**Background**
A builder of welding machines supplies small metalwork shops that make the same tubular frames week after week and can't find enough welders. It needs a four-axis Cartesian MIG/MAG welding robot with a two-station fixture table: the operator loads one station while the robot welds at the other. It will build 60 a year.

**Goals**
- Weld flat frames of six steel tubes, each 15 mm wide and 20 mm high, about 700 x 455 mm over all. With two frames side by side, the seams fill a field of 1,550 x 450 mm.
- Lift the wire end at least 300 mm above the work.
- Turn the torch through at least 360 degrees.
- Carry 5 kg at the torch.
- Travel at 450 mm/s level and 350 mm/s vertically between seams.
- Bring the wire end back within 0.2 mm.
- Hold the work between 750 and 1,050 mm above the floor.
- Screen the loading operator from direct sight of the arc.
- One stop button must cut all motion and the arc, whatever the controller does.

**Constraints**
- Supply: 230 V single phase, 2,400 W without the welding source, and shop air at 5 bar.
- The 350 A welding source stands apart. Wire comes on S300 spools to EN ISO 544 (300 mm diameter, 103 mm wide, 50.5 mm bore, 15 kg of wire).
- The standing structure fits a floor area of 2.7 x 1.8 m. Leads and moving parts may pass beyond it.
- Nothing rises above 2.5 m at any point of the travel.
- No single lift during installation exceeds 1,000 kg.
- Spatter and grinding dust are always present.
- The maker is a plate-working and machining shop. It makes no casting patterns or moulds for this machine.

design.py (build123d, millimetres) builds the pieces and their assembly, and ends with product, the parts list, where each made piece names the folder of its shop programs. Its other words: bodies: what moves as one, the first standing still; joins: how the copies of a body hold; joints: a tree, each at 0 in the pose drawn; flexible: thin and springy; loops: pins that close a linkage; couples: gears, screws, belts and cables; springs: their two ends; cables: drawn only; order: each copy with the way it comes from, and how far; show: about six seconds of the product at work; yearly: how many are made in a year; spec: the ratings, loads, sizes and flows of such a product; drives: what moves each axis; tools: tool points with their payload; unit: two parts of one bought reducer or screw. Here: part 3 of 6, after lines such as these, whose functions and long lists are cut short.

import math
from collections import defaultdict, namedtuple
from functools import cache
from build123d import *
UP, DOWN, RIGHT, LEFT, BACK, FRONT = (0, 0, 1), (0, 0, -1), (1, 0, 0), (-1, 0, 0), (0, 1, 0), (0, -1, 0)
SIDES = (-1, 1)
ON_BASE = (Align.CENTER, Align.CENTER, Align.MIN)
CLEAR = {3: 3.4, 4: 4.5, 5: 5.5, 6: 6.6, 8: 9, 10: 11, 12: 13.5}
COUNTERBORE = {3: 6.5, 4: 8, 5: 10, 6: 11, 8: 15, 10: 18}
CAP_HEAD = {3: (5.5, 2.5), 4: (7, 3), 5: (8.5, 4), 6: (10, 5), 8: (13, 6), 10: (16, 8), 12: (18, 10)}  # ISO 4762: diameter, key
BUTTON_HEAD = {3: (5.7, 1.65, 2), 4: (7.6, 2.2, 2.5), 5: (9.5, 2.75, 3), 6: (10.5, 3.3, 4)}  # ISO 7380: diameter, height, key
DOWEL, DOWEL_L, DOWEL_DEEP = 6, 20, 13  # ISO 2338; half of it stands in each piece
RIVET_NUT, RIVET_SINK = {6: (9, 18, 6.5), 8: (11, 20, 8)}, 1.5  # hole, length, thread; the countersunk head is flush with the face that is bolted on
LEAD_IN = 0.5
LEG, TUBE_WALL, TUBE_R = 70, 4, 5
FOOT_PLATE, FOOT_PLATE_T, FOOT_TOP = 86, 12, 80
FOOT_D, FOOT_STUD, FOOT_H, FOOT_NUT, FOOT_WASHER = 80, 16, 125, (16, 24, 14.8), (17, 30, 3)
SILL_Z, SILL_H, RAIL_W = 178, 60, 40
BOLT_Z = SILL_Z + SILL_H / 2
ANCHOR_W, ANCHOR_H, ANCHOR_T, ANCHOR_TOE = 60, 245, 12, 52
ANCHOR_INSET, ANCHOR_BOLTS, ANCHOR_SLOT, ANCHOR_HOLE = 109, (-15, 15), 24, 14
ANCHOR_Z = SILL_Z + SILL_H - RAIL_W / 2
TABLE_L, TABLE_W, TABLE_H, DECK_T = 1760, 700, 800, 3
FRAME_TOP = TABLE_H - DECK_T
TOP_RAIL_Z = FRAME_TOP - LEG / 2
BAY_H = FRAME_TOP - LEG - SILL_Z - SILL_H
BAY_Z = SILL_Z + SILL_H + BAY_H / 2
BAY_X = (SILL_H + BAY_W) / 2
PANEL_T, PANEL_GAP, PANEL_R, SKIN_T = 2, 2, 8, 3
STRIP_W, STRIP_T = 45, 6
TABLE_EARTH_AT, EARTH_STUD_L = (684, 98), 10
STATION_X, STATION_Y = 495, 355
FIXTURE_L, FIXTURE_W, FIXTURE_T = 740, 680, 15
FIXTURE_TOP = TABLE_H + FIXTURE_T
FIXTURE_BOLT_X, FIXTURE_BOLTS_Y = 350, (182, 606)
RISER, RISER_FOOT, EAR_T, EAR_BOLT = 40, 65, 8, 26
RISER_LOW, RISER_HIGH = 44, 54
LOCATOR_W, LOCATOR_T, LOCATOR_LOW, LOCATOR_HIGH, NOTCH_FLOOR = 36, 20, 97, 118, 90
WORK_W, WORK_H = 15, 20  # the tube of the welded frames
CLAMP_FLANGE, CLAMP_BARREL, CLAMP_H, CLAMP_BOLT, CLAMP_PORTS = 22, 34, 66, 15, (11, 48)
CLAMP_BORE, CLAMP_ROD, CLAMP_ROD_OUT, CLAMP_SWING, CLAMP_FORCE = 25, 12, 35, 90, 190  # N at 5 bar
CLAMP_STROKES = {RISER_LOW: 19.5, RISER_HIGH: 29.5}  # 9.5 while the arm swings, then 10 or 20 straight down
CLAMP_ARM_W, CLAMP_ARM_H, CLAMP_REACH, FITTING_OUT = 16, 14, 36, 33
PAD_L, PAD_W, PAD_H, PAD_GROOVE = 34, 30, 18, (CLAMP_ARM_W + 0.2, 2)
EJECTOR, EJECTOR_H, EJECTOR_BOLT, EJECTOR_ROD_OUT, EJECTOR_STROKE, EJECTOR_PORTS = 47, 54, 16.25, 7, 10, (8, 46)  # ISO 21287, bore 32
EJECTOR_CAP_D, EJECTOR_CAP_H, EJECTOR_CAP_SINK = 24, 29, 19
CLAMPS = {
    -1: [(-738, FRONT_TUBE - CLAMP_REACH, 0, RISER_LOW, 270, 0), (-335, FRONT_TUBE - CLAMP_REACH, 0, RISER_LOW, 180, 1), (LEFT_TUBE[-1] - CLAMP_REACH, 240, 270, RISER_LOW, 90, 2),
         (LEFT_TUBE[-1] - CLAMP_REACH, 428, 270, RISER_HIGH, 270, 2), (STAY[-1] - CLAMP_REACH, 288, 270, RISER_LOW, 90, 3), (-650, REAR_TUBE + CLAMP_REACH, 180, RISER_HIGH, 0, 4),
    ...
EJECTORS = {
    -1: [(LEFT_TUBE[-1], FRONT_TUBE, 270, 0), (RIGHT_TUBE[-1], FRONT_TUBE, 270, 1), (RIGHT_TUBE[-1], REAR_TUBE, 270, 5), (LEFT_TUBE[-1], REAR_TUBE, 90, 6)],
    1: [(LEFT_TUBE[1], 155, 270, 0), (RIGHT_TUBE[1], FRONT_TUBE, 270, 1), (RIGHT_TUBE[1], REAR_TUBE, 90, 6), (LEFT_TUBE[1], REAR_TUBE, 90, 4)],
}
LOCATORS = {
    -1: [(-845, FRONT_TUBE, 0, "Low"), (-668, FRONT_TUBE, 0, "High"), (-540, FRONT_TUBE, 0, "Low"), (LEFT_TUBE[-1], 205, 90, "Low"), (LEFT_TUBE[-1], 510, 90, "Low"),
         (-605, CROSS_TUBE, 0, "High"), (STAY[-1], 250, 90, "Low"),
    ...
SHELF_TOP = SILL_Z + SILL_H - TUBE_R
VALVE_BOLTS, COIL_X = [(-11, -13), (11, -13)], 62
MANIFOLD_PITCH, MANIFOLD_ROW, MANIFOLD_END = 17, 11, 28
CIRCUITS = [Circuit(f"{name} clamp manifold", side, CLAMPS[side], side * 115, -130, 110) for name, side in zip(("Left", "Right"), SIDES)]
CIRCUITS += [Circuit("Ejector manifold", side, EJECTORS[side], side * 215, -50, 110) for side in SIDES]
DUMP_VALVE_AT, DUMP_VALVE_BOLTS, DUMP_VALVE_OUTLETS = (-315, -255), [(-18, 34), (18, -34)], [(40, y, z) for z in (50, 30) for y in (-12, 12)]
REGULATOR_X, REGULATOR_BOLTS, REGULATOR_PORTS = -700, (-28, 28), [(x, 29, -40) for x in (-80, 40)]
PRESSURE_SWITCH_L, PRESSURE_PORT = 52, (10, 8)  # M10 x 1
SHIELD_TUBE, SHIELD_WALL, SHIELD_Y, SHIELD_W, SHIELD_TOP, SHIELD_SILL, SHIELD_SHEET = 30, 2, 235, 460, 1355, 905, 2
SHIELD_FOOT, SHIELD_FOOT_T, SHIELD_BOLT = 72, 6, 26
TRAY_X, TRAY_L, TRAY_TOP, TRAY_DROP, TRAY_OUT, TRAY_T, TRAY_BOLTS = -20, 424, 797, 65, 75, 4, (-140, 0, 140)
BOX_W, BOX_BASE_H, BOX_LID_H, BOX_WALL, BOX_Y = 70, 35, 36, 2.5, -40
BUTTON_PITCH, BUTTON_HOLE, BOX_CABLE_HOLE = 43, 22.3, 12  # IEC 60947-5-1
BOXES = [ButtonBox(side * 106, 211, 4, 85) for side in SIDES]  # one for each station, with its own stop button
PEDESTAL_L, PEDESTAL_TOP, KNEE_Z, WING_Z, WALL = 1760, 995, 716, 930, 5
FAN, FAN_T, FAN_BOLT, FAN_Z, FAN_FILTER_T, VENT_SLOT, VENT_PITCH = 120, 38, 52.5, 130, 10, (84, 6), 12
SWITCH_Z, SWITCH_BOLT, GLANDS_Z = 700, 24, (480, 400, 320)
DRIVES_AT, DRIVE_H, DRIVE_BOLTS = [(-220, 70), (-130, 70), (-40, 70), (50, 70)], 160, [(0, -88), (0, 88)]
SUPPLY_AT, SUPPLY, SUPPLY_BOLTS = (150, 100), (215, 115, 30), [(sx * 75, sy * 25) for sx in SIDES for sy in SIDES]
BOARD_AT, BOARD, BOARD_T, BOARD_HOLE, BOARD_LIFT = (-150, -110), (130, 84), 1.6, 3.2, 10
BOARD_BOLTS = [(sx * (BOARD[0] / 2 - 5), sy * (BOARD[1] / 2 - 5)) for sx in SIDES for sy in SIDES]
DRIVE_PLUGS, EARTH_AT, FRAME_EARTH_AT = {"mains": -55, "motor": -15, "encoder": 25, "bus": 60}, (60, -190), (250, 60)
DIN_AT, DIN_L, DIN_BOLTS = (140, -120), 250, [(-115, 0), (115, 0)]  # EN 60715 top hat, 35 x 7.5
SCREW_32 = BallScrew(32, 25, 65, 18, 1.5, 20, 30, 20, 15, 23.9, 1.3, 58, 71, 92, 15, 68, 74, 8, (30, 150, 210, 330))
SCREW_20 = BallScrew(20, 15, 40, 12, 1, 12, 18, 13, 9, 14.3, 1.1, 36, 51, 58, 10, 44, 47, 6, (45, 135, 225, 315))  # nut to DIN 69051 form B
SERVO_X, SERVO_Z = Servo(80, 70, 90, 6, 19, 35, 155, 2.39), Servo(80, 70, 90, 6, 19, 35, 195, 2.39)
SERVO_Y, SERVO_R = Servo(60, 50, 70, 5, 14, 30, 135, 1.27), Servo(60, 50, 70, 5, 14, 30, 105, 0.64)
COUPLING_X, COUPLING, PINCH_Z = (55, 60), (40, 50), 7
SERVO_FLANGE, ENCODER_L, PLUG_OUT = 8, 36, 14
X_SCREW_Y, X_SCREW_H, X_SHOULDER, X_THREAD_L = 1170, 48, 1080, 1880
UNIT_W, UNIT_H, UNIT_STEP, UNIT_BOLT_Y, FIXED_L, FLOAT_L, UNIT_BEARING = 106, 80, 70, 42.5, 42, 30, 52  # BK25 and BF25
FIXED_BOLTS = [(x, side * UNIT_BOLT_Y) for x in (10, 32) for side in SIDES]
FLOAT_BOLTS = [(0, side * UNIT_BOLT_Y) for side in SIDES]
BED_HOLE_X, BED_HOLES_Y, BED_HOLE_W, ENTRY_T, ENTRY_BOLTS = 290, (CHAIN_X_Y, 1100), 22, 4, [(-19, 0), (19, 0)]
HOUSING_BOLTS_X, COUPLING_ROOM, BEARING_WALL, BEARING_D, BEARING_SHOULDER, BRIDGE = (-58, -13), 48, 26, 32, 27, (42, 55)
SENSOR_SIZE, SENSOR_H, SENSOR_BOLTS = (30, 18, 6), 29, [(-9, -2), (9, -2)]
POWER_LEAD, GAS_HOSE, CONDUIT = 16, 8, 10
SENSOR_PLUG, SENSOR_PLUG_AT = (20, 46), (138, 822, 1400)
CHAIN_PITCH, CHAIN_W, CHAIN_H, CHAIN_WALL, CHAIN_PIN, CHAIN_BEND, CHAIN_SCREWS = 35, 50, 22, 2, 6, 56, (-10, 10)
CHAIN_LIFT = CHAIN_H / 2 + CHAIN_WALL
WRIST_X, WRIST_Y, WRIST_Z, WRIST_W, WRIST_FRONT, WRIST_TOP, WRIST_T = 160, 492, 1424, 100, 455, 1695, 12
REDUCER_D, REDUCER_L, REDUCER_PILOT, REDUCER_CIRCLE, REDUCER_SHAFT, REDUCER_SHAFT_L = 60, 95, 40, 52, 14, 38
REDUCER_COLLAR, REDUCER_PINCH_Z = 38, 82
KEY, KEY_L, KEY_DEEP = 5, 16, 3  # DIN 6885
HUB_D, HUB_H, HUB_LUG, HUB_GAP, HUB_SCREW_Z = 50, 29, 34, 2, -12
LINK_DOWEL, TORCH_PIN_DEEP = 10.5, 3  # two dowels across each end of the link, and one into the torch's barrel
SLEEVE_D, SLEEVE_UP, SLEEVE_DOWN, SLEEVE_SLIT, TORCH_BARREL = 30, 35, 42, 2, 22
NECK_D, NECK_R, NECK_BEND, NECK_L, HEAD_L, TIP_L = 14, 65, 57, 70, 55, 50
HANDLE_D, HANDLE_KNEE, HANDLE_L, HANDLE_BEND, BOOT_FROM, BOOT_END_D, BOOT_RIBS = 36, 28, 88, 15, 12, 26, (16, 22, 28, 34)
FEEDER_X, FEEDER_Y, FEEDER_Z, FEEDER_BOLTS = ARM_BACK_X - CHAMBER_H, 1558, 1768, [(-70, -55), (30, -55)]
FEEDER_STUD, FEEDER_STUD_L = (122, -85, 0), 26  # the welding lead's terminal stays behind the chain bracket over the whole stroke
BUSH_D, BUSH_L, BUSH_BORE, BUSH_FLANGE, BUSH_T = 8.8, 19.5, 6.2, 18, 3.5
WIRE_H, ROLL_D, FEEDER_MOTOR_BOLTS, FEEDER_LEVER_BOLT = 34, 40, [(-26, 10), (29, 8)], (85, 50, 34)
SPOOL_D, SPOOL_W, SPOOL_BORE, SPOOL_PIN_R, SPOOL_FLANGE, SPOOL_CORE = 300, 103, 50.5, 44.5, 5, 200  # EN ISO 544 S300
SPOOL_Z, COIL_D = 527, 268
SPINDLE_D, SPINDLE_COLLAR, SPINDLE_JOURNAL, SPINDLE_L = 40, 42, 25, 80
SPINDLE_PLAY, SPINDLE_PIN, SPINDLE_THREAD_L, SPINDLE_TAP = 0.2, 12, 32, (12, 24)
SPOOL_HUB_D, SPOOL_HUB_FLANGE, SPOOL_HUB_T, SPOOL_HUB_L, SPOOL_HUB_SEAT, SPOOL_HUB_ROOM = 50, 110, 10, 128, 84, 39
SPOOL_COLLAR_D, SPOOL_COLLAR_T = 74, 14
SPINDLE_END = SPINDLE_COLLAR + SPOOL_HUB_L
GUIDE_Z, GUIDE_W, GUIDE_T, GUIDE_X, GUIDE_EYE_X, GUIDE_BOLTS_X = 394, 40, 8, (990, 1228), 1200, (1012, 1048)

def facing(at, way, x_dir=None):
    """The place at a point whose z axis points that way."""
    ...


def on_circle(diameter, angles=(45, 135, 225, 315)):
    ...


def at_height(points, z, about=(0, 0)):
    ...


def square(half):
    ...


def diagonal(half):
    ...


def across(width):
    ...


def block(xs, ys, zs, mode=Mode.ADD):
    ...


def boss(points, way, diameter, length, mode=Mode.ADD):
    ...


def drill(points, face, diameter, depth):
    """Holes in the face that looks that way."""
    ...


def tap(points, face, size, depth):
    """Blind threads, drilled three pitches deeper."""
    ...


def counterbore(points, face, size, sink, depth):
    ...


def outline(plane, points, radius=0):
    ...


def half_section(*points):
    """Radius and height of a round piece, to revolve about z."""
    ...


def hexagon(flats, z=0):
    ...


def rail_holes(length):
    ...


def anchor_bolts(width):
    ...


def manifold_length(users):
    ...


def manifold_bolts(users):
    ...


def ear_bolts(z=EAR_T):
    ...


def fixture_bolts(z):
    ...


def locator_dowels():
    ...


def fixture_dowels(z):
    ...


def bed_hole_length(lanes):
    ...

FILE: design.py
def make_feeder_bush():  # keeps the welding current from the feeder's screws
    with BuildPart() as bush:
        boss([(0, 0, 0)], UP, BUSH_FLANGE, BUSH_T)
        boss([(0, 0, 0)], DOWN, BUSH_D, BUSH_L)
        Hole(BUSH_BORE / 2)
    return bush.part


def make_spool_spindle():
    with BuildPart() as spindle:
        Cylinder(SPINDLE_D / 2, SPINDLE_COLLAR, align=ON_BASE)
        Cylinder((SPINDLE_JOURNAL - SPINDLE_PLAY) / 2, SPINDLE_COLLAR + SPINDLE_L, align=ON_BASE)
        chamfer(spindle.edges().sort_by(Axis.Z)[-1], 1)
        Cylinder(SPINDLE_PIN / 2, SPINDLE_END, align=ON_BASE)  # threaded for the brake's nut
        tap([(0, 0, 0)], DOWN, *SPINDLE_TAP)
    return spindle.part


def make_spool_hub():
    with BuildPart() as hub:
        Cylinder(SPOOL_HUB_FLANGE / 2, SPOOL_HUB_T, align=ON_BASE)
        Cylinder(SPOOL_HUB_D / 2, SPOOL_HUB_L, align=ON_BASE)
        chamfer(hub.edges().sort_by(Axis.Z)[-1], 1)
        Hole(SPINDLE_JOURNAL / 2)
        drill([(0, 0, SPOOL_HUB_L)], UP, SPOOL_HUB_ROOM, SPOOL_HUB_L - SPOOL_HUB_SEAT)  # room for the brake spring
        drill([(SPOOL_PIN_R, 0, SPOOL_HUB_T)], UP, 5, SPOOL_HUB_T)  # a screw's head drives the spool
    return hub.part


def make_spool_collar():
    with BuildPart() as collar:
        Cylinder(SPOOL_COLLAR_D / 2, SPOOL_COLLAR_T, align=ON_BASE)
        chamfer(collar.edges().sort_by(Axis.Z)[-1], 1)
        Hole((SPOOL_HUB_D + SPINDLE_PLAY) / 2)
        drill([(SPOOL_COLLAR_D / 2, 0, SPOOL_COLLAR_T / 2)], RIGHT, 6, SPOOL_COLLAR_D / 2)
    return collar.part


def make_wire_guide_bar():
    with BuildPart() as bar:
        block([x - GUIDE_EYE_X for x in GUIDE_X], (0, GUIDE_T), across(GUIDE_W))
        fillet(bar.edges().filter_by(Axis.Y), 4)
        drill([(x - GUIDE_EYE_X, 0, 0) for x in GUIDE_BOLTS_X], FRONT, CLEAR[4], GUIDE_T)
        drill([(0, 0, 0)], FRONT, 12, GUIDE_T)
    return bar.part


# ---------------------------------------------------------------- standard parts


def make_cap_screw(size, length):
    head, key = CAP_HEAD[size]
    with BuildPart() as screw:
        revolve(half_section((0, -length), (0.4 * size, -length), (size / 2, 0.1 * size - length), (size / 2, 0), (head / 2, 0), (head / 2, 0.9 * size), (0.45 * head, size), (0, size)))
        extrude(hexagon(key, size), -0.55 * size, mode=Mode.SUBTRACT)
    return screw.part


def make_button_screw(size, length):
    head, height, key = BUTTON_HEAD[size]
    with BuildPart() as screw:
        with BuildSketch(Plane.XZ):
            with BuildLine():
                rim = Polyline((0.62 * key, height), (0, height), (0, -length), (size / 2, -length), (size / 2, 0), (head / 2, 0), (head / 2, 0.15 * height))
                RadiusArc(rim @ 1, rim @ 0, -0.55 * head)
            make_face()
        revolve()
        extrude(hexagon(key, height), -0.6 * height, mode=Mode.SUBTRACT)
    return screw.part


def make_set_screw(size, length):
    with BuildPart() as screw:
        revolve(half_section((0, -length), (0.33 * size, -length), (size / 2, 0.17 * size - length), (size / 2, 0), (0, 0)))
        extrude(hexagon(size / 2), -0.6 * size, mode=Mode.SUBTRACT)
    return screw.part


def make_nut(size, flats, height):
    with BuildPart() as nut:
        extrude(hexagon(flats), height)
        Hole(size / 2)
    return nut.part


def make_rivet_nut(size):
    hole, length, thread = RIVET_NUT[size]
    neck = size / 2 + 0.5
    with BuildPart() as nut:
        revolve(half_section((size / 2, -length), (hole / 2, -length), (hole / 2, -RIVET_SINK), (hole / 2 + RIVET_SINK, 0), (neck, 0), (neck, thread - length), (size / 2, thread - length)))
    return nut.part


def make_ring(bore, outside, height):
    with BuildPart() as ring:
        Cylinder(outside / 2, height, align=ON_BASE)
        Hole(bore / 2)
    return ring.part


def make_inner_ring():
    return make_ring(SCREW_20.journal, 20.4, SCREW_20.bearing_w)


def make_outer_ring():
    """With the balls and seals, which lie a little below its faces."""
    width = SCREW_20.bearing_w
    with BuildPart() as ring:
        revolve(half_section((10.25, 0.3), (13.3, 0.3), (13.3, 0), (BEARING_D / 2, 0), (BEARING_D / 2, width), (13.3, width), (13.3, width - 0.3), (10.25, width - 0.3)))
    return ring.part


def make_dowel():
    with BuildPart() as dowel:
        Cylinder(DOWEL / 2, DOWEL_L, align=ON_BASE)
        chamfer(dowel.edges().filter_by(GeomType.CIRCLE), 0.6)
    return dowel.part


def make_key():
    with BuildPart() as key:
        with BuildSketch(Plane.YZ):
            SlotOverall(KEY_L, KEY, rotation=90)
        extrude(amount=KEY)
    return key.part


def make_circlip(screw):
    with BuildPart() as clip:
        with BuildSketch():
            Circle(0.62 * screw.journal)
            Circle(screw.groove / 2, mode=Mode.SUBTRACT)
            Rectangle(screw.journal, 2, align=(Align.MIN, Align.CENTER), mode=Mode.SUBTRACT)
        extrude(amount=screw.groove_w - 0.1)
    return clip.part


def make_levelling_foot():
    with BuildPart() as foot:
        revolve(half_section((0, 0), (FOOT_D / 2, 0), (FOOT_D / 2, 7), (FOOT_D / 2 - 6, 13), (14, 22), (FOOT_STUD / 2, 22), (FOOT_STUD / 2, FOOT_H), (0, FOOT_H)))
        extrude(hexagon(19, 22), 10)
    return foot.part


def make_buffer(diameter, height, stud, stud_l):
    with BuildPart() as buffer:
        Cylinder(diameter / 2, height, align=ON_BASE)
        fillet(buffer.edges().sort_by(Axis.Z)[-1], 1.5)
        boss([(0, 0, 0)], DOWN, stud, stud_l)
    return buffer.part


# ---------------------------------------------------------------- guides, screws and motors


def rail_section(guide, play=0):
    w, n, h = guide.width / 2 + play, guide.waist / 2 + play, guide.height
    half = [(w, -play), (w, 0.45 * h), (n, 0.58 * h), (n, 0.68 * h), (w, 0.8 * h), (w, 0.95 * h + play), (w - 0.05 * h, h + play)]
    return outline(Plane.YZ, half + [(-y, z) for y, z in half[::-1]])


def make_rail(guide, length):
    with BuildPart() as rail:
        extrude(rail_section(guide), length / 2, both=True)
        with Locations(*[(x, 0, guide.height) for x in rail_holes(length)]):
            CounterBoreHole(guide.hole / 2, guide.head / 2, guide.sink, guide.height)
    return rail.part


def make_guide_block(guide):
    with BuildPart() as carriage:
        block(across(guide.steel_l), across(guide.block_w), (guide.gap, guide.top))
        block(across(guide.block_l), across(guide.block_w - 1), (guide.gap, guide.top - 1.5))  # end caps with wipers
        extrude(rail_section(guide, 0.05), guide.block_l / 2, both=True, mode=Mode.SUBTRACT)
        drill(at_height(square(guide.bolts / 2), guide.top), UP, guide.screw, guide.deep)
        for side in SIDES:  # flush grease nipples
            drill([((guide.steel_l + guide.block_l) / 4, side * guide.block_w / 2, guide.top - 6)], (0, side, 0), 4, 2.5)
    return carriage.part


def make_ball_screw(screw, length):
    journal, end, groove = screw.journal / 2, -screw.journal_l - screw.end_l, length + screw.bearing_w
    with BuildPart() as shaft:
        revolve(half_section((0, end), (screw.end / 2, end), (screw.end / 2, -screw.journal_l), (journal, -screw.journal_l), (journal, 0), (screw.d / 2, 0), (screw.d / 2, length),
                             (journal, length), (journal, groove), (screw.groove / 2, groove), (screw.groove / 2, groove + screw.groove_w), (journal, groove + screw.groove_w),
                             (journal, length + screw.float_l), (0, length + screw.float_l)))
        ends = shaft.edges().filter_by(GeomType.CIRCLE).sort_by(Axis.Z)
        chamfer([ends[0], ends[-1]], LEAD_IN)
    return shaft.part


def make_ball_nut(screw):
    with BuildPart() as nut:
        with BuildSketch():
            Circle(screw.flange / 2)
            Rectangle(screw.flange, screw.flats, mode=Mode.INTERSECT)
            with Locations(*on_circle(screw.circle, screw.angles)):
                Circle(CLEAR[screw.bolt] / 2, mode=Mode.SUBTRACT)
        extrude(amount=screw.flange_t)
        boss([(0, 0, 0)], DOWN, screw.nut - 0.04, screw.nut_l - screw.flange_t)
        chamfer(nut.edges().filter_by(GeomType.CIRCLE).sort_by(Axis.Z)[0], 0.8)
        boss([(screw.flange / 2 - 1, 0, screw.flange_t / 2)], RIGHT, 7, 10)  # grease nipple
        Hole(screw.d / 2 + 0.2)
    return nut.part


def bearing_unit(xs, bolts, bearing_xs):
    with BuildPart() as unit:
        block(xs, across(UNIT_W), (0, UNIT_STEP))
        block(xs, across(UNIT_BEARING + 12), (0, UNIT_H))
        drill([(xs[1], 0, X_SCREW_H)], RIGHT, 35, xs[1] - xs[0])
        drill([(bearing_xs[1], 0, X_SCREW_H)], RIGHT, 40.1, bearing_xs[1] - bearing_xs[0])
        counterbore(at_height(bolts, UNIT_STEP), UP, 10, 11, UNIT_STEP)
    return unit.part


def make_fixed_unit():
    return bearing_unit((0, FIXED_L), FIXED_BOLTS, (5.95, 36.05))


def make_fixed_unit_rings():
    bore, length = SCREW_32.journal / 2, SCREW_32.journal_l - SCREW_32.thread_l
    with BuildPart() as rings:
        revolve(half_section((bore, 0), (17, 0), (17, 6), (20, 6), (20, 36), (17, 36), (17, length), (bore, length)))
    return rings.part


def make_floating_unit():
    return bearing_unit(across(FLOAT_L), FLOAT_BOLTS, across(FLOAT_L))


def pinch_screws(diameter, heights):
    """The M4 screws across the slit of a clamping hub."""
    return [(0.35 * diameter, 4, z) for z in heights]


def slit_hub(diameter, zs, height):
    block((0, diameter), across(1.5), zs, Mode.SUBTRACT)
    boss(pinch_screws(diameter, [height]), BACK, COUNTERBORE[4], diameter, Mode.SUBTRACT)
    drill(pinch_screws(diameter, [height]), BACK, CLEAR[4], 4)
    drill(pinch_screws(diameter, [height]), BACK, 4, diameter)


def make_coupling(diameter, length, screw, servo):
    """A jaw coupling with two slit hubs."""
    hub = 0.36 * length
    with BuildPart() as coupling:
        Cylinder(diameter / 2, length, align=ON_BASE)
        revolve(half_section((diameter / 2 - 1, hub), (diameter, hub), (diameter, length - hub), (diameter / 2 - 1, length - hub)), mode=Mode.SUBTRACT)
        drill([(0, 0, 0)], DOWN, screw.end, screw.end_l)
        drill([(0, 0, length)], UP, servo.shaft, length - screw.end_l)
        slit_hub(diameter, (0, hub - 3), PINCH_Z)
        slit_hub(diameter, (length - hub + 3, length), length - PINCH_Z)
    return coupling.part


def servo_plugs(servo):
    """Where the power and the encoder lead leave the motor."""
    return [(servo.frame / 2 + PLUG_OUT / 2, 0, servo.length - ENCODER_L - 22), (servo.frame / 2 + PLUG_OUT / 2, 0, servo.length - 16)]


def rotor_section(servo, play=0):
    shaft, core, end = servo.shaft / 2 + play, 0.27 * servo.frame + play, servo.length - ENCODER_L
    return half_section((0, -servo.shaft_l), (shaft, -servo.shaft_l), (shaft, 20 - play), (core, 20 - play), (core, end - 18 + play), (5 + play, end - 18 + play), (5 + play, end + 14 - play),
                        (core, end + 14 - play), (core, end + 16 + play), (0, end + 16 + play))


def make_servo(servo):
    relief = servo.frame - servo.circle * math.cos(math.pi / 4) + CAP_HEAD[servo.bolt][0] + 3
    with BuildPart() as motor:
        with BuildSketch():
            RectangleRounded(servo.frame, servo.frame, 5)
        extrude(amount=servo.length - ENCODER_L)
        with BuildSketch(Plane.XY.offset(SERVO_FLANGE)):
            with Locations(*square(servo.frame / 2)):
                RectangleRounded(relief, relief, 5)
        extrude(amount=servo.length, mode=Mode.SUBTRACT)
        Cylinder(0.38 * servo.frame, servo.length, align=ON_BASE)  # encoder cap
        fillet(motor.edges().sort_by(Axis.Z)[-1], 4)
        boss([(0, 0, 0)], DOWN, servo.pilot - 0.04, 3)
        for x, _, z in servo_plugs(servo):
            block((0.3 * servo.frame, x + PLUG_OUT / 2), across(22), (z - 11, z + 11))
        drill(at_height(on_circle(servo.circle), SERVO_FLANGE), UP, CLEAR[servo.bolt], SERVO_FLANGE)
        revolve(rotor_section(servo, 0.05), mode=Mode.SUBTRACT)
    return motor.part


def make_z_servo():
    with BuildPart() as motor:
        add(make_servo(SERVO_Z))
        boss(servo_plugs(SERVO_Z)[1:], UP, 9, 36)  # lock screw of the encoder plug
    return motor.part


def make_servo_rotor(servo):
    """Shaft, magnet core and encoder disc."""
    with BuildPart() as rotor:
        revolve(rotor_section(servo))
        chamfer(rotor.edges().filter_by(GeomType.CIRCLE).sort_by(Axis.Z)[0], LEAD_IN)
    return rotor.part


def carrier_section(play=0):
    shaft = REDUCER_SHAFT / 2 - 0.01 + play
    return half_section((0, -REDUCER_SHAFT_L), (shaft, -REDUCER_SHAFT_L), (shaft, -WRIST_T - HUB_GAP), (8.5 + play, -WRIST_T - HUB_GAP), (8.5 + play, 22 - play), (22 + play, 22 - play), (22 + play, 56 + play), (0, 56 + play))


def make_reducer():
    with BuildPart() as housing:
        Cylinder(REDUCER_D / 2, REDUCER_L, align=ON_BASE)
        with BuildSketch(Plane.XY.offset(REDUCER_L)):
            RectangleRounded(SERVO_R.frame + 1, SERVO_R.frame + 1, 5)
        extrude(amount=-30)
        boss([(0, 0, 0)], DOWN, REDUCER_PILOT - 0.04, 3)
        revolve(carrier_section(0.05), mode=Mode.SUBTRACT)
        drill([(0, 0, REDUCER_L)], UP, REDUCER_COLLAR + 0.1, REDUCER_L - 56)
        boss(pinch_screws(REDUCER_COLLAR, [REDUCER_PINCH_Z]), BACK, COUNTERBORE[4], REDUCER_D, Mode.SUBTRACT)
        drill([(0, 0, REDUCER_L)], UP, SERVO_R.pilot, 4)
        drill(at_height(on_circle(REDUCER_CIRCLE), 0), DOWN, 5, 12)
        drill(at_height(on_circle(SERVO_R.circle), REDUCER_L), UP, 5, 12)
    return housing.part

def make_reducer_output():
    with BuildPart() as carrier:
        revolve(carrier_section())
        chamfer(carrier.edges().filter_by(GeomType.CIRCLE).sort_by(Axis.Z)[0], LEAD_IN)
        with Locations((REDUCER_SHAFT / 2 - KEY_DEEP, 0, 12 - REDUCER_SHAFT_L)):
            add(make_key(), mode=Mode.SUBTRACT)
    return carrier.part


def make_reducer_input():
    """The sun gear's shaft, with a slit collar for the motor."""
    with BuildPart() as sun:
        boss([(0, 0, 56.5)], UP, REDUCER_COLLAR, REDUCER_L - 62)
        drill([(0, 0, REDUCER_L)], UP, SERVO_R.shaft, SERVO_R.shaft_l + 1)
        slit_hub(REDUCER_COLLAR, (REDUCER_L - 22, REDUCER_L), REDUCER_PINCH_Z)
    return sun.part


def make_chain_link(width, foot=0):
    """Eyes at the origin, pins one pitch along x; it bends toward y. An end link is open, with a foot outside the bend (-1) or inside it (1)."""
    pitch, round_r, side = CHAIN_PITCH, CHAIN_H / 2, width / 2
    clear, inner = round_r * math.sin(math.radians(CHAIN_BEND)), side - 2 * CHAIN_WALL - 0.2
    with BuildPart() as link:
        for near, far, faces in ((0, pitch, (-side, side - CHAIN_WALL)), (pitch, 0, (-inner - CHAIN_WALL, inner))):
            with BuildSketch(*[Plane.XY.offset(z) for z in faces]):
                with Locations((near, 0)):
                    Circle(round_r)
                    Rectangle(pitch - clear, CHAIN_H, align=(Align.MAX if near else Align.MIN, Align.CENTER))
                with Locations((far, 0)):
                    Circle(round_r + 0.3, mode=Mode.SUBTRACT)
            extrude(amount=CHAIN_WALL)
        for wall in SIDES:
            block((round_r + 0.5, pitch - round_r - 0.5), across(CHAIN_H), (wall * inner, wall * side))
            boss([(pitch, 0, wall * inner)], (0, 0, wall), CHAIN_PIN, side - inner)
        drill([(0, 0, side)], UP, CHAIN_PIN + 0.4, width)
        if foot:
            block((3, pitch - 3), (foot * CHAIN_LIFT, foot * (round_r - CHAIN_WALL)), across(2 * inner))
            drill([(pitch / 2, foot * CHAIN_LIFT, z) for z in CHAIN_SCREWS], (0, foot, 0), CLEAR[4], CHAIN_LIFT)
        else:
            block((3, pitch - 3), (-round_r, CHAIN_WALL - round_r), across(2 * inner))
            block((clear, pitch - clear), (round_r - CHAIN_WALL, round_r), across(2 * inner))
    return link.part


def make_sensor():
    with BuildPart() as sensor:
        Box(*SENSOR_SIZE, align=ON_BASE)
        counterbore(at_height(SENSOR_BOLTS, SENSOR_SIZE[2]), UP, 3, 3, SENSOR_SIZE[2])
    return sensor.part


# ---------------------------------------------------------------- torch, feeder and spool


def neck_end():
    """On the torch: where the swan neck runs straight again, with z along the wire."""
    bend = math.radians(NECK_BEND)
    return facing((-NECK_R * (1 - math.cos(bend)), 0, -SLEEVE_DOWN - 2 - NECK_R * math.sin(bend)), (-math.sin(bend), 0, -math.cos(bend)), BACK)


def handle_knee():
    return Location((0, 0, SLEEVE_UP + HANDLE_KNEE), (0, HANDLE_BEND, 0))


def make_torch_handle():
    with BuildPart() as torch:
        boss([(0, 0, -SLEEVE_DOWN - 2)], UP, TORCH_BARREL, SLEEVE_UP + SLEEVE_DOWN + 2)
        boss([(0, 0, SLEEVE_UP)], UP, HANDLE_D - 2, HANDLE_KNEE)
        with Locations(handle_knee() * Location((0, 0, -6))):
            Cylinder(HANDLE_D / 2 + 1, BOOT_FROM + 6, align=ON_BASE)
        drill([(0, TORCH_BARREL / 2, 0)], BACK, DOWEL, TORCH_PIN_DEEP + 0.5)  # index hole in the insulating barrel
    return torch.part


def make_torch_boot():
    """The ribbed rubber guard, in which the cable begins to bend."""
    out = HANDLE_D / 2 + 1
    ribs = [point for z in BOOT_RIBS for point in ((out, z - 1), (out - 2, z - 1), (out - 2, z + 1), (out, z + 1))]
    with BuildPart() as boot:
        revolve(half_section((POWER_LEAD / 2, BOOT_FROM), (out, BOOT_FROM), *ribs, (out, BOOT_RIBS[-1] + 5), (BOOT_END_D / 2, HANDLE_L), (POWER_LEAD / 2, HANDLE_L)))
    return boot.part


def make_torch_neck():
    with BuildPart() as neck:
        with BuildSketch(Plane.XY.offset(-SLEEVE_DOWN - 2)):
            Circle(NECK_D / 2)
        revolve(axis=Axis((-NECK_R, 0, -SLEEVE_DOWN - 2), BACK), revolution_arc=NECK_BEND)
        with Locations(neck_end()):
            Cylinder(NECK_D / 2, NECK_L, align=ON_BASE)
    return neck.part


def make_torch_head():
    """Insulator, gas diffuser and contact tip."""
    with BuildPart() as head:
        revolve(half_section((0, 0), (7.5, 0), (7.5, HEAD_L - 18), (10, HEAD_L - 18), (10, HEAD_L), (5, HEAD_L), (5, HEAD_L + 18), (4, HEAD_L + 18), (4, HEAD_L + TIP_L - 5), (2.5, HEAD_L + TIP_L), (0, HEAD_L + TIP_L)))
    return head.part


def make_feeder_housing():
    """x runs along the wire toward the inlet, z out of the mounting face."""
    with BuildPart() as housing:
        extrude(outline(Plane.XY, [(-115, -70), (75, -70), (105, -40), (105, 30), (-115, 30)], 10), 20)
        for xs in ((-115, -35), (40, 105)):  # outlet and inlet bosses
            block(xs, (-28, 22), (20, 50))
        boss([(-115, 0, WIRE_H)], LEFT, 26, 18)
        boss([(105, 0, WIRE_H)], RIGHT, 22, 45)
        block((95, FEEDER_STUD[0]), (-52, -36), across(16))  # terminal post
        block((FEEDER_STUD[0] - 14, FEEDER_STUD[0]), (FEEDER_STUD[1] - 11, -36), across(16))
        boss([FEEDER_STUD], RIGHT, 8, FEEDER_STUD_L)
        drill([(0, -ROLL_D / 2, 20)], UP, 10.1, 20)
        drill([(0, -ROLL_D / 2, 12.05)], UP, 30.1, 8.1)
        drill(at_height(FEEDER_BOLTS, 20), UP, CLEAR[8], 20)
        drill(at_height(FEEDER_MOTOR_BOLTS, 20), UP, CLEAR[6], 20)
        drill([FEEDER_LEVER_BOLT], BACK, 6, 44)
    return housing.part


def make_feeder_motor():
    with BuildPart() as motor:
        with Locations((20, 30, 0)):
            Cylinder(62, 42, align=(Align.CENTER, Align.CENTER, Align.MAX))
        fillet(motor.edges().filter_by(GeomType.CIRCLE), 6)
        boss([(20, 30, -42)], DOWN, 50, 16)
        drill(at_height(FEEDER_MOTOR_BOLTS, 0), UP, 6, 14)
    return motor.part


def make_feeder_roll():
    with BuildPart() as roll:
        revolve(half_section((0, 4), (15, 4), (15, 12), (5, 12), (5, WIRE_H - 8), (ROLL_D / 2, WIRE_H - 8), (ROLL_D / 2, WIRE_H - 0.6), (ROLL_D / 2 - 1, WIRE_H), (ROLL_D / 2, WIRE_H + 0.6),
                             (ROLL_D / 2, WIRE_H + 8), (9, WIRE_H + 8), (9, WIRE_H + 16), (0, WIRE_H + 16)))
    return roll.part


def make_feeder_lever():
    """Pressure arm with its roll, and the tension knob."""
    with BuildPart() as lever:
        extrude(outline(Plane.XY.offset(22), [(-60, 22), (125, 22), (125, 50), (40, 76), (-10, 76), (-60, 44)], 5), 24)
        boss([(0, ROLL_D / 2 + 0.2, WIRE_H - 8)], UP, ROLL_D, 16)
        boss([(22, 76, WIRE_H)], BACK, 12, 16)
        with Locations(facing((22, 90, WIRE_H), BACK)):
            Cone(10, 13, 66, align=ON_BASE)
        drill([FEEDER_LEVER_BOLT], BACK, CLEAR[6], 28)
        boss([FEEDER_LEVER_BOLT], BACK, COUNTERBORE[6], 20, Mode.SUBTRACT)
    return lever.part


def make_spool():
    bore, core, rim, far = SPOOL_BORE / 2, SPOOL_CORE / 2, SPOOL_D / 2, SPOOL_W - SPOOL_FLANGE
    with BuildPart() as spool:
        revolve(half_section((bore, 0), (rim, 0), (rim, SPOOL_FLANGE), (core, SPOOL_FLANGE), (core, far), (rim, far), (rim, SPOOL_W), (bore, SPOOL_W)))
        with BuildSketch(Plane.XY.offset(SPOOL_W)):  # pockets between six ribs
            Circle(core - 5)
            Circle(bore + 5, mode=Mode.SUBTRACT)
            for turn in (30, 90, 150):
                Rectangle(SPOOL_CORE, 4, rotation=turn, mode=Mode.SUBTRACT)
        extrude(amount=-far, mode=Mode.SUBTRACT)
        drill([(SPOOL_PIN_R, 0, 0)], DOWN, 10, SPOOL_FLANGE)
    return spool.part


def make_wire_coil():
    with BuildPart() as coil:
        boss([(0, 0, SPOOL_FLANGE)], UP, COIL_D, SPOOL_W - 2 * SPOOL_FLANGE)
        Hole(SPOOL_CORE / 2)
    return coil.part


def make_conduit_nipple():
    with BuildPart() as nipple:
        extrude(hexagon(17), 8)
        Cylinder(7, 22, align=ON_BASE)
        boss([(0, 0, 0)], DOWN, 12, GUIDE_T)
        Hole(2)
    return nipple.part


# ---------------------------------------------------------------- pneumatics


def make_clamp_cylinder(stroke):
    with BuildPart() as body:
        with BuildSketch():
            RectangleRounded(RISER, RISER, 3)
        extrude(amount=CLAMP_FLANGE)
        Cylinder(CLAMP_BARREL / 2, CLAMP_H, align=ON_BASE)
        boss([(0, 0, z) for z in CLAMP_PORTS], RIGHT, 12, FITTING_OUT)  # push-in fittings
        drill([(0, 0, CLAMP_H)], UP, CLAMP_ROD + 0.1, 35)
        boss([(0, 0, 6)], UP, CLAMP_BORE + 0.1, stroke + 10, Mode.SUBTRACT)
        drill(at_height(diagonal(CLAMP_BOLT), CLAMP_FLANGE), UP, CLEAR[4], CLAMP_FLANGE)
    return body.part


def make_clamp_rod(stroke):
    with BuildPart() as rod:
        boss([(0, 0, 6 + stroke)], UP, CLAMP_BORE, 10)
        boss([(0, 0, CLAMP_H + CLAMP_ROD_OUT + 10)], DOWN, CLAMP_ROD, CLAMP_H + CLAMP_ROD_OUT - stroke)
    return rod.part


def make_clamp_arm():
    with BuildPart() as arm:
        block((-11, CLAMP_REACH + 9), across(CLAMP_ARM_W), (0, CLAMP_ARM_H))
        drill([(0, 0, 0)], DOWN, CLAMP_ROD, 10)
        counterbore([(CLAMP_REACH, 0, CLAMP_ARM_H)], UP, 6, 7, CLAMP_ARM_H)
    return arm.part


def make_ejector_cylinder():
    with BuildPart() as body:
        with BuildSketch():
            RectangleRounded(EJECTOR, EJECTOR, 5)
            with PolarLocations(EJECTOR / 2, 3, 90, 270):  # sensor grooves
                with Locations((0, -7), (0, 7)):
                    Rectangle(6, 4, mode=Mode.SUBTRACT)
        extrude(amount=EJECTOR_H)
        boss([(0, 0, z) for z in EJECTOR_PORTS], RIGHT, 12, FITTING_OUT)
        drill([(0, 0, EJECTOR_H)], UP, 12.1, 30)
        boss([(0, 0, 14)], UP, 32.1, EJECTOR_STROKE + 12, Mode.SUBTRACT)
        drill(at_height(square(EJECTOR_BOLT), EJECTOR_H), UP, CLEAR[5], EJECTOR_H)
    return body.part


def make_ejector_rod():
    with BuildPart() as rod:
        boss([(0, 0, 14)], UP, 32, 12)
        boss([(0, 0, 14)], UP, 12, EJECTOR_H + EJECTOR_ROD_OUT - 14)
        drill([(0, 0, EJECTOR_H + EJECTOR_ROD_OUT)], UP, 8, 14)
    return rod.part


def make_valve():
    with BuildPart() as valve:
        Box(95, 35, 22, align=ON_BASE)
        for side in SIDES:  # coils with their plugs
            block((side * 47.5, side * 77), (-12.5, 42), (0.5, 21.5))
        boss([(side * MANIFOLD_ROW, 0, 11) for side in SIDES], BACK, 14, 32)
        boss([(0, 0, 11)], FRONT, 14, 32)
        drill(at_height(VALVE_BOLTS, 22), UP, 4.3, 22)
    return valve.part


def manifold_port(users, row, number):
    return (SIDES[row] * MANIFOLD_ROW, (number - (len(users) - 1) / 2) * MANIFOLD_PITCH, 36)


def pressure_port(users, deep=0):
    return [MANIFOLD_ROW, manifold_length(users) / 2 - deep, 11]


def make_manifold(users, switch=False):
    """Two galleries, with an outlet on each for every cylinder."""
    length = manifold_length(users)
    with BuildPart() as manifold:
        Box(44, length, 22, align=ON_BASE)
        boss([manifold_port(users, row, k) for row in (0, 1) for k in range(len(users))], DOWN, 13, 14)
        boss([(side * MANIFOLD_ROW, -length / 2, 11) for side in SIDES], FRONT, 14, 14)
        drill(at_height(manifold_bolts(users), 22), UP, CLEAR[4], 22)
        if switch:
            drill([pressure_port(users)], BACK, *PRESSURE_PORT)
    return manifold.part


def make_regulator():
    """Hangs on its wall plate, with the two screws level with the origin."""
    inlet, outlet = REGULATOR_PORTS
    _, y, z = inlet
    with BuildPart() as regulator:
        block(across(72), (0, 3), (z + 8, 10))
        block(across(52), (3, 55), (z - 20, z + 20))
        block((-66, -26), (y - 20, y + 20), (z - 20, z + 20))  # shut-off valve that takes a padlock
        boss([(-46, y + 20, z)], BACK, 30, 22)
        boss([(0, y, z - 20)], DOWN, 42, 80)  # filter bowl
        boss([(0, y, z + 20)], UP, 34, 48)  # knob
        boss([(0, 55, z)], BACK, 38, 20)  # gauge
        boss([inlet], RIGHT, 16, outlet[0] - inlet[0])  # push-in fittings
        drill([(x, 3, 0) for x in REGULATOR_BOLTS], BACK, CLEAR[4], 3)
    return regulator.part


def make_dump_valve():
    with BuildPart() as valve:
        Box(52, 80, 3, align=ON_BASE)
        Box(52, 52, 62, align=ON_BASE)
        block(across(30), across(22), (62, 100))  # coil with its plug
        boss([(0, 26, 40)], BACK, 16, 30)  # silencer
        boss([(-40, 0, 40)], RIGHT, 16, 14)
        boss(DUMP_VALVE_OUTLETS, LEFT, 14, 14)  # four-way branch
        drill(at_height(DUMP_VALVE_BOLTS, 3), UP, CLEAR[4], 3)
    return valve.part


def make_pressure_switch():
    with BuildPart() as switch:
        extrude(hexagon(19), 10)
        Cylinder(9, PRESSURE_SWITCH_L, align=ON_BASE)
        boss([(0, 0, 0)], DOWN, PRESSURE_PORT[0], PRESSURE_PORT[1] - 1)
    return switch.part


# ---------------------------------------------------------------- controls


def buttons_x(box):
    return [(k - (box.buttons - 1) / 2) * BUTTON_PITCH for k in range(box.buttons)]


def box_shell(box, height, floor):
    with BuildPart() as shell:
        with BuildSketch():
            RectangleRounded(box.length, BOX_W, 5)
        extrude(amount=height)
        with BuildSketch(Plane.XY.offset(floor)):
            RectangleRounded(box.length - 2 * BOX_WALL, BOX_W - 2 * BOX_WALL, 5 - BOX_WALL)
        extrude(amount=height - BOX_WALL, mode=Mode.SUBTRACT)
    return shell.part


def make_box_base(box):
    with BuildPart() as base:
        add(box_shell(box, BOX_BASE_H, BOX_WALL))
        drill([(side * box.bolt, 0, 0) for side in SIDES], DOWN, CLEAR[4], BOX_WALL)
        drill([(0, 0, 0)], DOWN, BOX_CABLE_HOLE, BOX_WALL)
    return base.part


def make_box_lid(box):
    with BuildPart() as lid:
        add(box_shell(box, BOX_LID_H, 0))
        fillet(lid.edges().group_by(Axis.Z)[-1], 2)
        drill([(x, 0, BOX_LID_H) for x in buttons_x(box)], UP, BUTTON_HOLE, BOX_WALL)
    return lid.part


def make_push_button():
    with BuildPart() as button:
        revolve(half_section((0, -42), (10, -42), (10, -18), (11, -18), (11, 0), (14.75, 0), (14.75, 8), (12.5, 11), (11.5, 11), (11.5, 9), (11, 9), (11, 12), (0, 12)))
    return button.part


def make_stop_body():
    with BuildPart() as body:
        revolve(half_section((0, -47), (10, -47), (10, -18), (11, -18), (11, 0), (14.75, 0), (14.75, 11), (7.05, 11), (7.05, 6), (9.05, 6), (9.05, -3), (0, -3)))
    return body.part


def make_stop_head():
    with BuildPart() as head:
        revolve(half_section((0, 2), (9, 2), (9, 6), (7, 6), (7, 17), (15, 17), (20, 22), (20, 38), (0, 38)))
        fillet(head.edges().sort_by(Axis.Z)[-1], 8)
    return head.part


def make_servo_drive(width, depth):
    with BuildPart() as drive:
        Box(width, DRIVE_H + 30, 4, align=ON_BASE)
        Box(width, DRIVE_H, depth, align=ON_BASE)
        for z in range(14, depth - 50, 12):  # heat sink
            block((width / 2 - 12, width / 2), across(DRIVE_H), (z, z + 8), Mode.SUBTRACT)
        for y in DRIVE_PLUGS.values():
            block(across(16), (y - 14, y + 14), (depth, depth + 16))
        drill(at_height(DRIVE_BOLTS, 4), UP, CLEAR[4], 4)
    return drive.part


def make_eared_case(size, bolts):
    """A case that is screwed down by two ears."""
    with BuildPart() as case:
        with BuildSketch():
            RectangleRounded(size[0], size[1], 4)
        extrude(amount=size[2])
        with Locations(*bolts):
            Box(18, 18, 4, align=ON_BASE)
        drill(at_height(bolts, 4), UP, CLEAR[4], 4)
    return case.part


def make_supply():
    with BuildPart() as supply:
        Box(*SUPPLY, align=ON_BASE)
        block((SUPPLY[0] / 2 - 17, SUPPLY[0] / 2), across(SUPPLY[1]), (16, SUPPLY[2]), Mode.SUBTRACT)  # terminal step
        drill(at_height(SUPPLY_BOLTS, 0), DOWN, 4, 6)
    return supply.part


def make_din_rail():
    half = [(13.5, 0), (13.5, 6.5), (17.5, 6.5), (17.5, 7.5), (12.5, 7.5), (12.5, 1)]
    with BuildPart() as rail:
        extrude(outline(Plane.YZ, half + [(-y, z) for y, z in half[::-1]]), DIN_L / 2, both=True)
        drill(at_height(DIN_BOLTS, 1), UP, CLEAR[4], 1)
    return rail.part


def make_din_device(width, height, depth):
    half = [(17.5, 7.5), (17.5, 6.5), (16.9, 6.5), (17.7, 3), (height / 2, 3), (height / 2, 0.7 * depth), (22.5, 0.7 * depth), (22.5, depth)]
    with BuildPart() as device:
        extrude(outline(Plane.YZ, half + [(-y, z) for y, z in half[::-1]]), width / 2, both=True)
    return device.part


def make_relay_board():
    with BuildPart() as board:
        Box(*BOARD, BOARD_T, align=ON_BASE)
        drill(at_height(BOARD_BOLTS, BOARD_T), UP, BOARD_HOLE, BOARD_T)
    return board.part


def make_standoff():
    with BuildPart() as standoff:
        extrude(hexagon(5.5), BOARD_LIFT)
        boss([(0, 0, 0)], DOWN, 3, 6)
        drill([(0, 0, BOARD_LIFT)], UP, 3, 7)
    return standoff.part


def make_fan_frame():
    with BuildPart() as frame:
        with BuildSketch():
            RectangleRounded(FAN, FAN, 6)
            Circle(FAN / 2 - 2.2, mode=Mode.SUBTRACT)
        extrude(amount=FAN_T)
        with BuildSketch():
            Circle(27)
            Rectangle(FAN - 2, 5)
            Rectangle(5, FAN - 2)
        extrude(amount=4.5)
        drill(at_height(square(FAN_BOLT), 0), DOWN, 4, 12)
    return frame.part


def make_fan_rotor():
    with BuildPart() as rotor:
        boss([(0, 0, 4.5)], UP, 54, FAN_T - 7)
        with Locations((0, 0, FAN_T / 2 + 1)):
            with PolarLocations(38, 5):
                Box(32, 32, 1.5, rotation=(45, 0, 0))
    return rotor.part


def make_fan_filter():
    with BuildPart() as frame:
        with BuildSketch():
            RectangleRounded(FAN, FAN, 6)
            with GridLocations(0, VENT_PITCH, 1, 8):
                Rectangle(VENT_SLOT[0] + 6, VENT_PITCH - 2, mode=Mode.SUBTRACT)
        extrude(amount=FAN_FILTER_T)
        drill(at_height(square(FAN_BOLT), 0), DOWN, CLEAR[4], FAN_FILTER_T)
    return frame.part


def make_switch_front():
    with BuildPart() as front:
        Box(64, 64, 6, align=ON_BASE)
        Cylinder(19, 12, align=ON_BASE)
        Box(10, 44, 32, align=ON_BASE)
        drill(at_height(square(SWITCH_BOLT), 6), UP, CLEAR[4], 6)
        drill([(0, 0, 0)], DOWN, 8, 10)
    return front.part


def make_switch_body():
    with BuildPart() as body:
        block(across(58), across(58), (-WALL - 48, -WALL))
        boss([(0, 0, -WALL)], UP, 8, WALL + 9)
        drill(at_height(square(SWITCH_BOLT), -WALL), UP, 4, 12)
    return body.part


def make_gland():
    with BuildPart() as gland:
        extrude(hexagon(25), 6.5)
        revolve(half_section((0, -12), (10, -12), (10, 0), (12, 0), (12, 20), (8, 27), (0, 27)))
        Hole(6.5)
    return gland.part


def make_strain_relief(size, lanes, height, bolts, screw):
    """A split block that grips leads side by side."""
    with BuildPart() as relief:
        Box(*size, align=ON_BASE)
        for x, diameter in lanes:
            drill([(x, size[1] / 2, height)], BACK, diameter, size[1])
        drill(at_height(bolts, size[2]), UP, CLEAR[screw], size[2])
    return relief.part


def make_cable_entry(lanes):
    """A plate whose membranes seal round each lead."""
    with BuildPart() as entry:
        with BuildSketch():
            RectangleRounded(BED_HOLE_W + 28, bed_hole_length(lanes) + 10, 5)
        extrude(amount=ENTRY_T)
        for y, diameter in lanes:
            drill([(0, y, 0)], DOWN, diameter, ENTRY_T)
        drill(at_height(ENTRY_BOLTS, 0), DOWN, CLEAR[4], ENTRY_T)
    return entry.part


def make_weld_stud():
    with BuildPart() as stud:
        Cylinder(3, 1, align=ON_BASE)
        Cylinder(2, EARTH_STUD_L, align=ON_BASE)
    return stud.part


def make_sensor_plug():
    """Plug and socket, screwed together."""
    radius, length = SENSOR_PLUG[0] / 2, SENSOR_PLUG[1]
    half = [(0, 0), (radius / 2, 0), (radius - 2, 10), (radius - 2, 15), (radius, 15)]
    with BuildPart() as plug:
        revolve(half_section(*half, *[(r, length - z) for r, z in half[::-1]]))
    return plug.part


def make_grommet(hole, panel, bore):
    neck, lip = hole / 2, hole / 2 + 1.2
    with BuildPart() as grommet:
        revolve(half_section((bore / 2, -panel - 2), (neck - 0.5, -panel - 2), (lip, -panel), (neck, -panel), (neck, 0), (lip + 1, 0), (lip + 1, 1.5), (bore / 2, 1.5)))
    return grommet.part


def make_cable_lug(stud, palm, thickness, barrel):
    with BuildPart() as lug:
        with BuildSketch():
            with Locations((0, 0.3 * palm)):
                SlotOverall(1.8 * palm, palm, rotation=90)
        extrude(amount=thickness)
        boss([(0, 0.8 * palm, barrel / 2 + 0.2)], BACK, barrel, 1.2 * palm)
        Hole(stud / 2 + 0.2)
    return lug.part


def make_plug(diameter, length):
    with BuildPart() as plug:
        revolve(half_section((0, 0), (0.3 * diameter, 0), (diameter / 2, 0.35 * length), (diameter / 2, 0.8 * length), (0.2 * diameter, 0.8 * length), (0.2 * diameter, length), (0, length)))
    return plug.part


# ---------------------------------------------------------------- how it goes together

PLACES, BODIES, JOINS, CHAIN_COPIES, CLAMP_COPIES = defaultdict(list), defaultdict(list, frame=[]), [], {}, {}
SCREW_STANDARDS = {"Cap": "ISO4762", "Button": "ISO7380", "Set": "ISO4026"}
SwingClamp = namedtuple("SwingClamp", "station cylinder rod stroke to_work")


def numbers(vector):
    return [round(v, 4) for v in Vector(vector)]


def turned(at, angle):
    return Location(at, (0, 0, angle))


def both_ends(x, y, z):
    """A place, and its twin half a turn round the middle."""
    return [Location((x, y, z)), turned((-x, -y, z), 180)]


def place_of(copy):
    piece, number = copy.rsplit("-", 1)
    return PLACES[piece][int(number) - 1]


def copies_of(*pieces):
    return [f"{piece}-{n + 1}" for piece in pieces for n in range(len(PLACES[piece]))]


def join(how, copies, others, nearest=1):
    for copy in copies:
        near = sorted(others, key=lambda other: (place_of(other).position - place_of(copy).position).length)
        JOINS.extend([copy, other, how] for other in near[:nearest])


class Bench:
    """A sub-assembly: where its copies lie, and the order in which they go together."""

    def __init__(self, name, origin=Location(), body="frame"):
        self.name, self.origin, self.body, self.steps = name, origin, body, []

    def seen_from(self, origin):
        other = Bench(self.name, origin, self.body)
        other.steps = self.steps
        return other

    def point(self, at):
        return numbers((self.origin * Location(at)).position)

    def way(self, way):
        return numbers((self.origin * Location(Vector(way))).position - self.origin.position)

    def copy(self, piece, place=(0, 0, 0), body=None):
        PLACES[piece].append(self.origin * Location(place))
        BODIES[body or self.body].append(f"{piece}-{len(PLACES[piece])}")
        return BODIES[body or self.body][-1]

    def step(self, copies, way=UP, travel=60):
        self.steps.append({"put": copies, "from": self.way(way), "travel": travel} if self.steps else {"put": copies})
        return copies

    def put(self, piece, places=((0, 0, 0),), way=UP, travel=60, body=None):
        return self.step([self.copy(piece, place, body) for place in places], way, travel)

    def unit(self, pieces, place=(0, 0, 0), way=UP, travel=60):
        """The parts of one bought unit, each with its body."""
        return self.step([self.copy(piece, place, body) for piece, body in pieces.items()], way, travel)

    def screw(self, size, length, points, face, kind="Cap", body=None, clear=20):
        return self.put(f"{kind} screw M{size}x{length}", [facing(point, face) for point in points], face, length + clear, body)

    def rivet_nuts(self, size, points, face, *walls):
        nuts = self.put(f"Rivet nut M{size}", [facing(point, face) for point in points], face, 30)
        join("crimp", nuts, copies_of(*walls))

    def dowels(self, points, face, holders, deep=DOWEL_L / 2, body=None):
        """Pressed so deep into the face that looks that way."""
        join("press", self.put("Dowel", [facing(Vector(point) - Vector(face) * deep, face) for point in points], face, DOWEL_L + 5, body), holders)

    def mount(self, group, way=UP, travel=100, path=None):
        way_in = {"path": path} if path else {"from": self.way(way), "travel": travel}
        self.steps += [{"group": group.name, "steps": group.steps}, {"put": [f"@{group.name}"], **way_in}]


def fit_feet(bench, corners, legs):
    join("weld", bench.put("Foot plate", at_height(corners, FOOT_TOP), DOWN), legs)
    for x, y in corners:
        foot = Bench(f"foot {len(PLACES['Levelling foot']) + 1}", bench.origin * Location((x, y, 0)))
        foot.put("Levelling foot")
        foot.put("Foot lock nut", [(0, 0, FOOT_TOP - FOOT_PLATE_T - FOOT_WASHER[2] - FOOT_NUT[2])], UP, 90)
        foot.put("Foot washer", [(0, 0, FOOT_TOP - FOOT_PLATE_T - FOOT_WASHER[2])], UP, 90)
        bench.mount(foot, DOWN, 80)


def fit_floor_brackets(bench, length, width, walls, skin=0):
    for side, end in zip((1, -1), both_ends(length / 2 + skin, 0, 0)):
        bench.rivet_nuts(8, [(side * (length / 2 + skin), y, ANCHOR_Z) for y in anchor_bolts(width)], (side, 0, 0), *walls)
        for y in across(width - 2 * ANCHOR_INSET):
            bracket = Bench(f"floor bracket {len(PLACES['Anchor upright']) + 1}", bench.origin * end * Location((0, y, 0)))
            upright = bracket.put("Anchor upright")
            join("weld", bracket.put("Anchor toe", [(ANCHOR_T + ANCHOR_TOE / 2, 0, 0)], RIGHT), upright)
            bench.mount(bracket, (side, 0, 0))
        bench.screw(8, 35, [(side * (length / 2 + skin + ANCHOR_T), y, ANCHOR_Z) for y in anchor_bolts(width)], (side, 0, 0))


def build_table_frame():
    table = Bench("table", Location((0, TABLE_W / 2, 0)))
    corners = [(x, y) for x in across(TABLE_L - LEG) for y in across(TABLE_W - LEG)]
    front, rear = across(TABLE_W - RAIL_W)
    legs = table.put("Table leg", at_height(corners, FOOT_TOP))
    sills = table.put("Front sill", [(0, front, BOLT_Z)], FRONT) + table.put("Rear sill", [(0, rear, BOLT_Z)], BACK)
    rails = table.put("Front top rail", [(0, front, TOP_RAIL_Z)], FRONT) + table.put("Rear top rail", [(0, rear, TOP_RAIL_Z)], BACK)
    end_sills = table.put("End sill", both_ends((TABLE_L - RAIL_W) / 2, 0, ANCHOR_Z), DOWN, 170)
    end_rails = table.put("End top rail", [(x, 0, TOP_RAIL_Z) for x in across(TABLE_L - LEG)], UP, 100)
    join("weld", sills + rails + end_sills + end_rails, legs, 2)
    join("weld", table.put("Valve shelf", [(0, 0, SHELF_TOP)], DOWN, 170), sills, 2)
    for y, way, sill, rail in zip((front, rear), (FRONT, BACK), sills, rails):
        join("weld", table.put("Mullion", [(0, y, BAY_Z)], way), [sill, rail], 2)
    bearers = table.put("Fixture bearer", [(side * (STATION_X - FIXTURE_BOLT_X), 0, TOP_RAIL_Z) for side in SIDES], UP, 100)
    join("weld", bearers + table.put("Shield bearer", [(0, 0, TOP_RAIL_Z)], UP, 100), rails, 2)
    join("weld", table.put("Table deck", [(0, 0, FRAME_TOP)]), rails + end_rails + bearers, 6)
    for place, way, sill, rail in zip(both_ends(TABLE_L / 2, 0, 0), (RIGHT, LEFT), end_sills, end_rails[::-1]):
        skin = table.put("Table end skin", [place], way)
        join("weld", skin, legs, 2)
        join("weld", skin, [sill, rail], 2)
    for x in (-BAY_X, BAY_X):
        for bay, way, sill, rail in zip(both_ends(x, -TABLE_W / 2, BAY_Z), (FRONT, BACK), sills, rails):
            for flip, tube in ((0, sill), (180, rail)):
                join("weld", table.put("Panel strip", [bay * Rot(0, flip, 0) * Location((0, PANEL_T, -BAY_H / 2))], way), [tube])
    fit_feet(table, corners, legs)
    return table


def fit_air_supply(table):
    for manifold, station, users, x, valve_y, manifold_y in CIRCUITS:
        table.put("Solenoid valve", [(x, valve_y, SHELF_TOP)])
        gallery = Bench(f"manifold {len(PLACES['Solenoid valve'])}", table.origin * Location((x, manifold_y, SHELF_TOP)))
        gallery.put(manifold)
        if users is CLAMPS[station]:
            gallery.put("Pressure switch", [facing(pressure_port(users), BACK)], BACK, 20)
        table.mount(gallery)
        for bolts, y in ((VALVE_BOLTS, valve_y), (manifold_bolts(users), manifold_y)):
            table.screw(4, 30, at_height(bolts, SHELF_TOP + 22, (x, y)), UP, clear=STRIP_W)
    table.put("Dump valve", [(*DUMP_VALVE_AT, SHELF_TOP)])
    table.screw(4, 8, at_height(DUMP_VALVE_BOLTS, SHELF_TOP + 3, DUMP_VALVE_AT), UP)


def fit_fixture(table, station):
    fixture = table.seen_from(Location((0, 0, FIXTURE_TOP)))
    bearers = ("End top rail", "Fixture bearer")

    def points(places, local):
        return [(place * Location(point)).position for place in places for point in local]

    underside = [Location((station * STATION_X, STATION_Y, -FIXTURE_T))]
    fixture.rivet_nuts(8, points(underside, fixture_bolts(0)), UP, *bearers)
    fixture.dowels(points(underside, fixture_dowels(0)), UP, copies_of(*bearers), DECK_T + TUBE_WALL)
    plate = fixture.put("Left fixture plate" if station < 0 else "Right fixture plate", underside)
    fixture.screw(8, 30, points(underside, fixture_bolts(FIXTURE_T - 9)), UP)
    locators = [(f"{kind} locator", turned((x, y, 0), turn)) for x, y, turn, kind in LOCATORS[station]]
    fixture.dowels(points([place for _, place in locators], locator_dowels()), UP, plate)
    stands = [("Low riser" if height == RISER_LOW else "High riser", turned((x, y, 0), turn)) for x, y, turn, height, *_ in CLAMPS[station]] + locators
    fixture.step([fixture.copy(*stand) for stand in stands])
    fixture.screw(6, 20, points([place for _, place in stands], ear_bolts()), UP)
    for x, y, ports, _ in EJECTORS[station]:
        body, foot, top = f"ejector {len(PLACES['Ejector cylinder']) + 1}", turned((x, y, 0), ports), EJECTOR_H + EJECTOR_ROD_OUT
        fixture.unit({"Ejector cylinder": None, "Ejector rod": body}, foot, UP, 130)
        fixture.screw(5, 65, points([foot], at_height(diagonal(EJECTOR_BOLT), EJECTOR_H)), UP)
        fixture.put("Ejector cap", [(x, y, top)], body=body)
        fixture.screw(8, 20, [(x, y, top + EJECTOR_CAP_H - EJECTOR_CAP_SINK)], UP, body=body)
    for x, y, turn, height, ports, _ in CLAMPS[station]:
        body, foot, kind = f"clamp {len(CLAMP_COPIES) + 1}", turned((x, y, height), ports), "Clamp" if height == RISER_LOW else "Long clamp"
        arm = turned((x, y, height + CLAMP_H + CLAMP_ROD_OUT), turn)
        cylinder, rod, _ = fixture.step([fixture.copy(f"{kind} cylinder", foot), fixture.copy(f"{kind} rod", foot, body), fixture.copy(f"{kind} arm", arm, body)], UP, 130)
        CLAMP_COPIES[body] = SwingClamp(station, cylinder, rod, CLAMP_STROKES[height], height + CLAMP_H + CLAMP_ROD_OUT - PAD_H - NOTCH_FLOOR - WORK_H)
        fixture.screw(4, 30, points([foot], at_height(diagonal(CLAMP_BOLT), CLAMP_FLANGE)), UP)
        fixture.put("Clamp pad", [arm * Location((CLAMP_REACH, 0, 0))], (*on_circle(2, [turn])[0], 0), 30, body)
        fixture.screw(6, 20, points([arm], [(CLAMP_REACH, 0, CLAMP_ARM_H - 7)]), UP, body=body)


def build_shield():
    shield = Bench("arc shield", Location((0, SHIELD_Y, TABLE_H)))
    feet = shield.put("Shield foot", [(0, y, 0) for y in across(SHIELD_W - SHIELD_TUBE)])
    posts = shield.put("Shield post", both_ends(0, (SHIELD_TUBE - SHIELD_W) / 2, SHIELD_FOOT_T))
    sill = shield.put("Shield sill", [(0, 0, SHIELD_SILL + SHIELD_TUBE / 2 - TABLE_H)], RIGHT)
    head = shield.put("Shield head", [(0, 0, SHIELD_TOP - SHIELD_TUBE / 2 - TABLE_H)])
    join("weld", posts, feet)
    join("weld", sill + head, posts, 2)
    join("weld", shield.put("Shield sheet", [(0, 0, SHIELD_SILL + SHIELD_TUBE - TABLE_H)], RIGHT), posts + sill + head, 4)
    return shield


def build_button_tray():
    tray = Bench("button tray", Location((TRAY_X, 0, TRAY_TOP)))
    tray.put("Button tray")
    for number, box in enumerate(BOXES, 1):
        tray.put("Button box base", [(box.x, BOX_Y, 0)])
        tray.screw(4, 8, [(box.x + side * box.bolt, BOX_Y, BOX_WALL) for side in SIDES], UP)
        holes = [(box.x + x, BOX_Y, BOX_BASE_H + BOX_LID_H) for x in buttons_x(box)]
        lid = [tray.copy("Button box lid", (box.x, BOX_Y, BOX_BASE_H))] + [tray.copy("Push button", hole) for hole in holes[:3]]
        for hole in holes[3:]:
            lid += [tray.copy("Stop button body", hole), tray.copy("Stop button head", hole, f"stop button {number}")]
        tray.step(lid)
    return tray
